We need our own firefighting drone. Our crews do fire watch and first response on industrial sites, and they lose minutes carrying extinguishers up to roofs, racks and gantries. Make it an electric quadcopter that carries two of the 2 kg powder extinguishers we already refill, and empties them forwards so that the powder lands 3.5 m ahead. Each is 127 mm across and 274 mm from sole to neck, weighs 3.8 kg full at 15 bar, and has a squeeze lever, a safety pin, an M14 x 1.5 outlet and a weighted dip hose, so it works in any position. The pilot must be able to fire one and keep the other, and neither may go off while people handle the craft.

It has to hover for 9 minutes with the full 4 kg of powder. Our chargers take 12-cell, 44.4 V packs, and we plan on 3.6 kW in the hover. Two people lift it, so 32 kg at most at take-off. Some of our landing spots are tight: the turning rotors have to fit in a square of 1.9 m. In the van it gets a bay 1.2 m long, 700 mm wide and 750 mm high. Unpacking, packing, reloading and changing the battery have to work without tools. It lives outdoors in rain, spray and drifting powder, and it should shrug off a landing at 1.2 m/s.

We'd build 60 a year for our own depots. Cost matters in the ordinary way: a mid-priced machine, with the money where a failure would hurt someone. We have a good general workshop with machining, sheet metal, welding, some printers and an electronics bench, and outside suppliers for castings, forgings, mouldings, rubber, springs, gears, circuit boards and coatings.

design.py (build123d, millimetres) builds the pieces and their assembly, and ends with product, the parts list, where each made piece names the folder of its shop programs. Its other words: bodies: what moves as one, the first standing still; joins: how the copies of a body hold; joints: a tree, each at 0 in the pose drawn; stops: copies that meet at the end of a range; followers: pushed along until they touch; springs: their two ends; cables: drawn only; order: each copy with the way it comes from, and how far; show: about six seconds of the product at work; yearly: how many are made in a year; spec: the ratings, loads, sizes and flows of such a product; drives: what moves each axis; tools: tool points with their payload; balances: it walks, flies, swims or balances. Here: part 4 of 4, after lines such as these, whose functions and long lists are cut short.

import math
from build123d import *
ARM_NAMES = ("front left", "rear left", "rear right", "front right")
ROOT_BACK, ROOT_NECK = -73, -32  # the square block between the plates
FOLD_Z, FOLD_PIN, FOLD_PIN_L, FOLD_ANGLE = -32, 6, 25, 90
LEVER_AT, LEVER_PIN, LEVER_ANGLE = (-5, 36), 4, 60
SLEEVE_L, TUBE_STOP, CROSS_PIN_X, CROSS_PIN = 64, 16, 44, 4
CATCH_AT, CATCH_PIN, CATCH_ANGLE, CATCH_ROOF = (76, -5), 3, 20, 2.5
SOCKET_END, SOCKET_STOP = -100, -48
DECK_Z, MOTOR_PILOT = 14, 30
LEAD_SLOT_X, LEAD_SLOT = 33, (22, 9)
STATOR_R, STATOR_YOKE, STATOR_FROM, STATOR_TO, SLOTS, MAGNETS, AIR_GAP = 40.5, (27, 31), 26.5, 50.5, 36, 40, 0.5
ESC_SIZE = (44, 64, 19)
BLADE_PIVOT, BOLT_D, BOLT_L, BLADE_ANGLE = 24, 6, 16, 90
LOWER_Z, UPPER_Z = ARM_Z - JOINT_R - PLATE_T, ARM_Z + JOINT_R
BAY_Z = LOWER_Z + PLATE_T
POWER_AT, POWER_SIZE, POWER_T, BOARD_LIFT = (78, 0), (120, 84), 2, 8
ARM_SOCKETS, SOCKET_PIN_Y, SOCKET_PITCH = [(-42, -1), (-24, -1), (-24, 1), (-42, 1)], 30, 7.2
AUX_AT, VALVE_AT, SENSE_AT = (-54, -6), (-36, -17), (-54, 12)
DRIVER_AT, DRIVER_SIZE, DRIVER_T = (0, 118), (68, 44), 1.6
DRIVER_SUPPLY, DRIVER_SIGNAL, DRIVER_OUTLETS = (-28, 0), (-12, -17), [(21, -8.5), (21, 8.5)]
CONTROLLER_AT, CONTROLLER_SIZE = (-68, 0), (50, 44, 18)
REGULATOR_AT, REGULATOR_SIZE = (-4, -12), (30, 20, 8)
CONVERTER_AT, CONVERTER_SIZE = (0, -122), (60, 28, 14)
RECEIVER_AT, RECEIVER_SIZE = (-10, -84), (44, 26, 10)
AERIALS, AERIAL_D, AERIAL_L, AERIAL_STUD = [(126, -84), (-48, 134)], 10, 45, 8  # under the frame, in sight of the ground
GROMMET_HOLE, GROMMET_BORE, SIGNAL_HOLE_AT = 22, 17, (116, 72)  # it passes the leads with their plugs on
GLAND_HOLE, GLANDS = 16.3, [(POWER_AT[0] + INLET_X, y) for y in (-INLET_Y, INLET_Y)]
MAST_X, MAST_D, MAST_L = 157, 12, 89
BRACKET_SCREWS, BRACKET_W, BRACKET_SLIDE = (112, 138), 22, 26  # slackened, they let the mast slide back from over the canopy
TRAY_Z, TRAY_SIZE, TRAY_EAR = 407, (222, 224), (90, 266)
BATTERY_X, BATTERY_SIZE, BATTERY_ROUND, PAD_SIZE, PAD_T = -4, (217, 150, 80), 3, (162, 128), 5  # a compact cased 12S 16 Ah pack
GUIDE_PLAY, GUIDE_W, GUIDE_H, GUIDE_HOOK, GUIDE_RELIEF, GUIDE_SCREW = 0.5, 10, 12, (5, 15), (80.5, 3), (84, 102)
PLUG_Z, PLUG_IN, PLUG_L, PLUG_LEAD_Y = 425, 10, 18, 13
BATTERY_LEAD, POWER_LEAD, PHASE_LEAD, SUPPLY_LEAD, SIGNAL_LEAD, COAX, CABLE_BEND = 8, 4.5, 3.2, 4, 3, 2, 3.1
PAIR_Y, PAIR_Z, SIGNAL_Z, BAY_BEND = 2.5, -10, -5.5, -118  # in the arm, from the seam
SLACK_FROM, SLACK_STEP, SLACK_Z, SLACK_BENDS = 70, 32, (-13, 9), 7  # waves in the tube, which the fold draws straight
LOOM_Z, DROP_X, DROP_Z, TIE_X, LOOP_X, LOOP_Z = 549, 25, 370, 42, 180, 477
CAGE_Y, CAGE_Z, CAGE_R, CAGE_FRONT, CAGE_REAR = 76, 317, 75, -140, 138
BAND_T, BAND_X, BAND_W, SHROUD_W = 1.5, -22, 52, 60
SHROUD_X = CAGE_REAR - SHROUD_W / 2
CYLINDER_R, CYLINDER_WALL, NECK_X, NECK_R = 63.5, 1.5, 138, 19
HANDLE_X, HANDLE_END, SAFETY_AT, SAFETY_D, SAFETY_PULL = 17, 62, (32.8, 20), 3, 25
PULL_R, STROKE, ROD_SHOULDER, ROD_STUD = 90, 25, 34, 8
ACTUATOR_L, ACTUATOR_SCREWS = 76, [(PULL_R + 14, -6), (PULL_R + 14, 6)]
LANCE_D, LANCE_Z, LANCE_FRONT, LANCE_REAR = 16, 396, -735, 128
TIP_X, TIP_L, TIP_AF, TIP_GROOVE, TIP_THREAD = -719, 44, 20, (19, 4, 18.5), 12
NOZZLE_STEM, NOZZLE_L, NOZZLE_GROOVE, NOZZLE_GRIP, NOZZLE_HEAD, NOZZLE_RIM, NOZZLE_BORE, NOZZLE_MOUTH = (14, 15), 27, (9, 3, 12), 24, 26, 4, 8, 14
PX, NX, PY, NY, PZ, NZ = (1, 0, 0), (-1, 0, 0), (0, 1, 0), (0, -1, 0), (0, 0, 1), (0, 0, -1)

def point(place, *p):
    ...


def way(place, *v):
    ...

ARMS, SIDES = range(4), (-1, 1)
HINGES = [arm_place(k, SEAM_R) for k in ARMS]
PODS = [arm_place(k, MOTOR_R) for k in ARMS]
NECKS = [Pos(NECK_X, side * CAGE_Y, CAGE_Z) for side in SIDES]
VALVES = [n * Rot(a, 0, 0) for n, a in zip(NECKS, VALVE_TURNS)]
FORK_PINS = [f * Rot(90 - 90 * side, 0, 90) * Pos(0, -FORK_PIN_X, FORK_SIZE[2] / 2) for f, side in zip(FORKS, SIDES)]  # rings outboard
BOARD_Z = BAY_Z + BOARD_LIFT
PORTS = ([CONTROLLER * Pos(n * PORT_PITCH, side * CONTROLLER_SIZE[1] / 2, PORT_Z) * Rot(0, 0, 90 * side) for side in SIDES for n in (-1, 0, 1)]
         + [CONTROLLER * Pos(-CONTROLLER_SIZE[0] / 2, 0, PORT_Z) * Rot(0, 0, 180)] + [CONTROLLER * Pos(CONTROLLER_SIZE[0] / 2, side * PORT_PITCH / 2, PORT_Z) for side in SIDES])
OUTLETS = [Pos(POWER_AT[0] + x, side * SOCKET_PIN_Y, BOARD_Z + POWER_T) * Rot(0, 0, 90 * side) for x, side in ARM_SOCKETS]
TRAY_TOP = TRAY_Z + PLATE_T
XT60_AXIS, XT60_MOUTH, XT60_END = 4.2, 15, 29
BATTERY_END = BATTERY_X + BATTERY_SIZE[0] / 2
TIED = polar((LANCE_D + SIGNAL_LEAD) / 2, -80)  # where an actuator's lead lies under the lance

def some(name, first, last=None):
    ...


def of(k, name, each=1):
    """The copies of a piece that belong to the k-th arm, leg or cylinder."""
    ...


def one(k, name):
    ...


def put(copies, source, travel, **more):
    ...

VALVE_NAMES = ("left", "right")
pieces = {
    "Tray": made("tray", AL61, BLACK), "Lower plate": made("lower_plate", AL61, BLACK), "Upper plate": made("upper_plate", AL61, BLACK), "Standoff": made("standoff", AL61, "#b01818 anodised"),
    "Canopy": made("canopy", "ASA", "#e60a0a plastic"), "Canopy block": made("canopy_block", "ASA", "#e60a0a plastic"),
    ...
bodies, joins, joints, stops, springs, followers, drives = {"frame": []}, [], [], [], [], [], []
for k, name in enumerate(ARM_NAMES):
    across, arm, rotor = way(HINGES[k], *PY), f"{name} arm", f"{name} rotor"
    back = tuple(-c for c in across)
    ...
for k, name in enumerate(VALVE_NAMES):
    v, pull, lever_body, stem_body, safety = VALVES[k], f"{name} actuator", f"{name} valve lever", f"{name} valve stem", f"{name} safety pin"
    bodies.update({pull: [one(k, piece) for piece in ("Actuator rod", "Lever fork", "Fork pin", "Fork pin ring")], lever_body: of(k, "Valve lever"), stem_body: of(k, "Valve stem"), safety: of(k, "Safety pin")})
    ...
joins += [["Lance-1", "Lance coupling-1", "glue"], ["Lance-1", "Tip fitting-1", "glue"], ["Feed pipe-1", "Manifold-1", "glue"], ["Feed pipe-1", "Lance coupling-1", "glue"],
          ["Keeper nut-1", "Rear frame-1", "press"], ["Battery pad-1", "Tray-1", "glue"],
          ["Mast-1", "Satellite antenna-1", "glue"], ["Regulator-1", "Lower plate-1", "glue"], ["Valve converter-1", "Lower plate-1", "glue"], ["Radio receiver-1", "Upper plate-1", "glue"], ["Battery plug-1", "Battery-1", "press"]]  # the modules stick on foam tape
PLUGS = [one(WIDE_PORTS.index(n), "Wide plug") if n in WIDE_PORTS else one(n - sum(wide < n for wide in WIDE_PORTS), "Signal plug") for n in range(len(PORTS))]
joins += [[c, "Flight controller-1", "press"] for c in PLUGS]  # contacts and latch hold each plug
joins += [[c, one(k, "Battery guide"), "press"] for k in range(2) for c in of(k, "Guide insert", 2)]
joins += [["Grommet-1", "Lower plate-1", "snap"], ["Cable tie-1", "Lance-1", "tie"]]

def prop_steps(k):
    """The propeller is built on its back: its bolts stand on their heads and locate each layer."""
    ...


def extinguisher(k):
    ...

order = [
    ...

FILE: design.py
    *[put(one(k, "Arm plug"), way(OUTLETS[k], *PX), 10) for k in ARMS], *[put(c, way(port, *PX), 6) for c, port in zip(PLUGS, PORTS)],
    put("Upper plate-1", PZ, 30), put(some("Root screw with thread lock", 17, 32) + some("Standoff screw", 9, 16), PZ, 15), put("Radio receiver-1", PZ, 10),
    {"group": "canopy", "steps": [{"put": ["Canopy-1"]}, put(some("Canopy block", 1, 4), NZ, 25), put(some("Canopy insert", 1, 4), NZ, 10)]},
    put("@canopy", PZ, 100, aside={c: [BRACKET_SLIDE, 0, 0] for c in ("Mast bracket-1", "Mast-1", "Mast washer-1", "Mast screw with thread lock-1", "Satellite antenna-1")}),
    put(some("Canopy screw", 1, 4), NZ, 12), {"put": ["Cable tie-1"], "in_place": "tied"},
    {"group": "manifold", "steps": [{"put": ["Manifold-1"]}, put("Sealing ring-1", PX, 10), put("Gallery plug-1", PX, 20), put(some("Check valve", 1, 2), PZ, 12), put("Feed pipe-1", PZ, 20)]},
    put("@manifold", PX, 40), put(some("Manifold screw", 1, 2), PX, 20),  # the pipe's epoxy sets only now, in place
    # The crew reloads as follows, without tools and with the safety pins in: cylinders, keeper, fork pins, hoses. Each spare cylinder has its elbow on.
    *[step for k in range(2) for step in ({"group": f"cylinder {k + 1}", "steps": [{"put": extinguisher(k)}, put(of(k, "Outlet elbow"), way(VALVES[k], *NY), 12)]}, put(f"@cylinder {k + 1}", PX, 340))],
    {"group": "keeper", "steps": [{"put": ["Keeper-1"]}, *[put([one(k, "Keeper foot"), one(k, "Foot washer")], NX, 10) for k in range(2)], put(some("Foot screw with thread lock", 1, 2), NX, 30)]},
    {"put": ["@keeper"], "path": [(57, 0, 0), (0, -220, 0)]}, {"put": ["Thumb screw-1"], "path": [(52, 0, 0), (0, -220, 0)]},
    *[put([one(k, "Fork pin"), one(k, "Fork pin ring")], way(FORK_PINS[k], *PZ), 30) for k in range(2)],
    {"put": ["Left hose-1", "Right hose-1"], "in_place": "threaded"},
    {"put": ["Battery-1"], "path": [(0, 0, GUIDE_H - PAD_T + 0.5), (-300, 0, 0)]}, {"put": some("Battery strap", 1, 2), "in_place": "tied"}, put("Battery plug-1", PX, 12),
    *[step for k in ARMS for step in prop_steps(k)]]


# ---------------------------------------------------------------- cables
def lead(d, colour, *corners):
    """A cable along (body, point) corners, each rounded to its least bend radius."""
    spots = [Vector(p) for _, p in corners]
    runs = [(b - a).normalized() for a, b in zip(spots, spots[1:])]
    through = [(corners[0][0], spots[0], runs[0])]
    for (body, _), spot, before, after in zip(corners[1:], spots[1:], runs, runs[1:]):
        back = CABLE_BEND * d * math.tan(math.radians(before.get_angle(after)) / 2)
        through += [(body, spot - before * back, before), (body, spot + after * back, after)] if back > 0.5 else [(body, spot, after)]
    through.append((corners[-1][0], spots[-1], runs[-1]))
    return {"d": d, "finish": f"{colour} rubber", "through": [[body, [round(c, 2) for c in p], [round(c, 4) for c in v]] for body, p, v in through]}


def fixed(*points):
    return [("frame", p) for p in points]


def port(n, out=0):
    return point(PORTS[n], 4 + out, 0, 0)


def on_board(centre, spot, z):
    return centre[0] + spot[0], centre[1] + spot[1], z


def through_arm(k, y, z):
    """From the bay through the fold joint, under the cross pin and along the tube to the speed controller."""
    arm = f"{ARM_NAMES[k]} arm"
    waves = [PAIR_Z, *(SLACK_Z[1 - n % 2] for n in range(SLACK_BENDS)), PAIR_Z]
    slack = [(arm, point(HINGES[k], SLACK_FROM + n * SLACK_STEP, y, level + z - PAIR_Z)) for n, level in enumerate(waves)]
    return [("frame", point(HINGES[k], ROOT_BACK + 5, y, z)), (arm, point(HINGES[k], CROSS_PIN_X, y, z)), *slack, (arm, point(PODS[k], SOCKET_STOP, y, z)), (arm, point(PODS[k], -ESC_SIZE[0] / 2, y, z))]


# Rails: 44.4 V (50.4 V full), 80 A in hover and 230 A peak, from the battery (320 A) through the anti-spark plug (250 A), which is the isolator, and two 6 AWG leads to the power board;
#        5 V 3 A from the regulator, behind a 1 A fuse, for flight controller, receiver and antenna alone; 12 V 10 A from the valve converter, behind a 4 A fuse of its own.
# Motors: 58 A peak each; a speed controller (80 A, 120 A peak) in each pod, fed by a 12 AWG pair from an XT60 socket behind an 80 A fuse of its own, and commanded by a signal lead; three phase leads; no encoder, no brake.
# Actuators: a bridge of four MOSFETs each on the valve driver, 12 V, 2 A and 3 A peak, behind an 8 A fuse and an arming switch that is off at power-up, and again 2 s after the rotors stop, whatever the potentiometers say.
# Sensors: gyros and barometer in the flight controller; satellite receiver, compass and arming button in the antenna; volts from the power board, current from the speed controllers by CAN.
# The stop is on the pilot's transmitter and comes by the receiver's two aerials; each speed controller also cuts its motor when its commands cease.
# Signal and supply leads have all their cores in one sheath. They end in keyed housings on the boards' headers and in bullet plugs at the speed controllers; these aren't drawn
cables = []
POWER_TOP, DRIVER_TOP, REGULATOR_TOP, CONVERTER_TOP = BOARD_Z + POWER_T, BOARD_Z + DRIVER_T, BAY_Z + REGULATOR_SIZE[2], BAY_Z + CONVERTER_SIZE[2]
for k, name in enumerate(ARM_NAMES):
    for side, colour in zip(SIDES, ("black", "red")):
        x, y, z = point(OUTLETS[k], XT60_END, side * SOCKET_PITCH / 2, XT60_AXIS)
        bend = point(HINGES[k], BAY_BEND + (-1) ** k * side * PAIR_Y * math.tan(math.radians(45 / 2)), side * PAIR_Y, PAIR_Z)
        cables.append(lead(POWER_LEAD, colour, *fixed((x, y, z), (x, bend[1], z), bend), *through_arm(k, side * PAIR_Y, PAIR_Z)))
    n, bend = (0, 2, 5, 3)[k], point(HINGES[k], BAY_BEND, 0, SIGNAL_Z)
    x, y, z = port(n, 24)
    across = [(x, y, z + 4), (bend[0] - abs(bend[1] - y), y, z + 4)] if bend[0] > 0 else [(x, y, z)]
    cables.append(lead(SIGNAL_LEAD, "grey", *fixed(port(n), *across, bend), *through_arm(k, 0, SIGNAL_Z)))
    for y in (-6, 0, 6):
        cables.append(lead(PHASE_LEAD, "black", *[(f"{name} arm", point(PODS[k], x, y, z)) for x, z in ((ESC_SIZE[0] / 2, PAIR_Z), (LEAD_SLOT_X, PAIR_Z), (LEAD_SLOT_X, STATOR_FROM - 3))]))
for (x, y), side, colour in zip(GLANDS, SIDES, ("black", "red")):
    cables.append(lead(BATTERY_LEAD, colour, *fixed((BATTERY_END + PLUG_L, side * PLUG_LEAD_Y, PLUG_Z), (LOOP_X, side * PLUG_LEAD_Y, PLUG_Z), (x, y, LOOP_Z), (x, y, LOWER_Z), (x, y, BOARD_Z))))
arch = lambda start, end, z: fixed(start, (*start[:2], z), (*end[:2], z), end)
(hole_x, hole_y), (mast_x, mast_y), RADIO_Z = SIGNAL_HOLE_AT, (MAST_X + 9, 14), UPPER_Z + 8
cables += [
    lead(SUPPLY_LEAD, "black", *arch(on_board(POWER_AT, AUX_AT, POWER_TOP), on_board(REGULATOR_AT, (0, -5), REGULATOR_TOP), LOOM_Z)),
    lead(SUPPLY_LEAD, "black", *arch(on_board(POWER_AT, VALVE_AT, POWER_TOP), on_board(CONVERTER_AT, (18, 0), CONVERTER_TOP), LOOM_Z)),
    lead(SUPPLY_LEAD, "black", *arch(on_board(CONVERTER_AT, (-18, 0), CONVERTER_TOP), on_board(DRIVER_AT, DRIVER_SUPPLY, DRIVER_TOP), LOOM_Z + 7)),
    lead(SIGNAL_LEAD, "black", *fixed(port(7), port(7, 25), (*port(7, 25)[:2], REGULATOR_TOP))),
    lead(SIGNAL_LEAD, "grey", *fixed(port(4), port(4, 30), on_board(DRIVER_AT, DRIVER_SIGNAL, LOOM_Z), on_board(DRIVER_AT, DRIVER_SIGNAL, DRIVER_TOP))),
    lead(SIGNAL_LEAD, "grey", *fixed(port(6), port(6, 14), (*port(6, 14)[:2], LOOM_Z + 7), (CONTROLLER_AT[0], 0, LOOM_Z + 7), on_board(RECEIVER_AT, (0, 50), RADIO_Z), on_board(RECEIVER_AT, (0, RECEIVER_SIZE[1] / 2), RADIO_Z))),
    lead(SIGNAL_LEAD, "grey", *fixed(port(1), port(1, 40), (-40, -66, LOOM_Z), (-10, 0, LOOM_Z), on_board(POWER_AT, SENSE_AT, LOOM_Z), on_board(POWER_AT, SENSE_AT, POWER_TOP))),
    # the antenna's lead hangs in a bight, which the mast's slide takes up
    lead(SIGNAL_LEAD, "black", *fixed(port(8), port(8, 8), (10, 24, LOOM_Z + 5), (hole_x, hole_y + 4, LOOM_Z + 5), (hole_x, hole_y + 4, LOWER_Z - 30), (mast_x, mast_y, LOWER_Z - 30), (mast_x, mast_y, LOWER_Z + MAST_L)))]
for (x, y), side in zip(AERIALS, (1, -1)):
    across = [(x, RECEIVER_AT[1], RADIO_Z)] * (y != RECEIVER_AT[1])
    cables.append(lead(COAX, "black", *fixed(on_board(RECEIVER_AT, (side * RECEIVER_SIZE[0] / 2, 0), RADIO_Z), *across, (x, y, RADIO_Z), (x, y, LOWER_Z + AERIAL_STUD))))
for k, side in enumerate(SIDES):
    x, y, _ = on_board(DRIVER_AT, DRIVER_OUTLETS[k], 0)
    down, beside, case_at = hole_x + side * 2.5, 16 + side * 2, point(VALVES[k], CAGE_REAR - NECK_X - ACTUATOR_L, PULL_R + 7, 0)
    cables.append(lead(SIGNAL_LEAD, "black", *fixed(
        (x, y, DRIVER_TOP), (x, y, LOOM_Z), (48, DRIVER_AT[1] + side * 3, LOOM_Z), (70, DRIVER_AT[1] + side * 3, LOOM_Z), (down, hole_y - 2, LOOM_Z), (down, hole_y - 2, LOWER_Z - 60),
        (down + 6, 48, TRAY_TOP), (down + 6, beside, DROP_Z + 4),
        (SHROUD_X - SHROUD_W / 2 + 2, beside, DROP_Z), (TIE_X + 12, side * TIED[0], LANCE_Z + TIED[1]), (DROP_X, side * TIED[0], LANCE_Z + TIED[1]), (DROP_X, side * TIED[0], CAGE_Z - 25), (DROP_X, *case_at[1:]), case_at)))

ROTORS = [f"{name} rotor" for name in ARM_NAMES]
product = {
    "name": "Firefighting quadcopter drone", "yearly": 60, "balances": True,
    "pieces": pieces, "bodies": bodies, "joins": joins, "joints": joints, "stops": stops, "springs": springs, "followers": followers, "drives": drives, "cables": cables, "order": order,
    "show": [{"move": {f"{name} safety pin": SAFETY_PULL for name in VALVE_NAMES}, "seconds": 0.4},
             {"move": {r: 1080 for r in ROTORS}, "seconds": 1.5, "steady": True},
             {"move": {**{r: 2160 for r in ROTORS}, "left actuator": STROKE, "right actuator": STROKE}, "seconds": 1.5, "steady": True},
             {"move": {**{r: 2880 for r in ROTORS}, "left actuator": 0, "right actuator": 0}, "seconds": 1},
             {"move": {f"{name} catch": CATCH_ANGLE for name in ARM_NAMES}, "seconds": 0.2},
             {"move": {f"{name} latch": LEVER_ANGLE for name in ARM_NAMES}, "seconds": 0.4},
             {"move": {f"{name} blade {n}": turn * BLADE_ANGLE for name in ARM_NAMES for n, turn in ((1, 1), (2, -1))}, "seconds": 0.8},
             {"move": {f"{name} fold": FOLD_ANGLE for name in ARM_NAMES}, "seconds": 1.2}],
    "tools": [{"on": "Tray-1", "at": [0, 0, TRAY_Z], "payload_kg": 4}],  # the powder in the two cylinders, hung on the tray that carries them
    "spec": {"grams": 25000,
             "volts": 44.4, "watts": 3600, "run_hours": 0.15, "use": "outdoor",
             "loads": [{"on": "Motor mount-1", "newtons": 140, "way": PZ, "at": point(PODS[0], 0, 0, DECK_Z)}, {"on": "Front frame-1", "newtons": 300, "way": NX, "at": [CAGE_FRONT, CAGE_Y, CAGE_Z]},
                       {"in": "Manifold-1", "bar": 15}, {"in": "Lance-1", "bar": 15}],
             "flows": [{"of": "nitrogen and dry powder", "bar": 15, "in": point(NECKS[k], -25, 0, 0), "out": [TIP_X - TIP_L - NOZZLE_L + 2, 0, LANCE_Z], "bore": NOZZLE_BORE - 1,
                        "open": {f"{name} safety pin": SAFETY_PULL, f"{name} actuator": STROKE}, "shut": {f"{name} actuator": 0}} for k, name in enumerate(VALVE_NAMES)]},
}
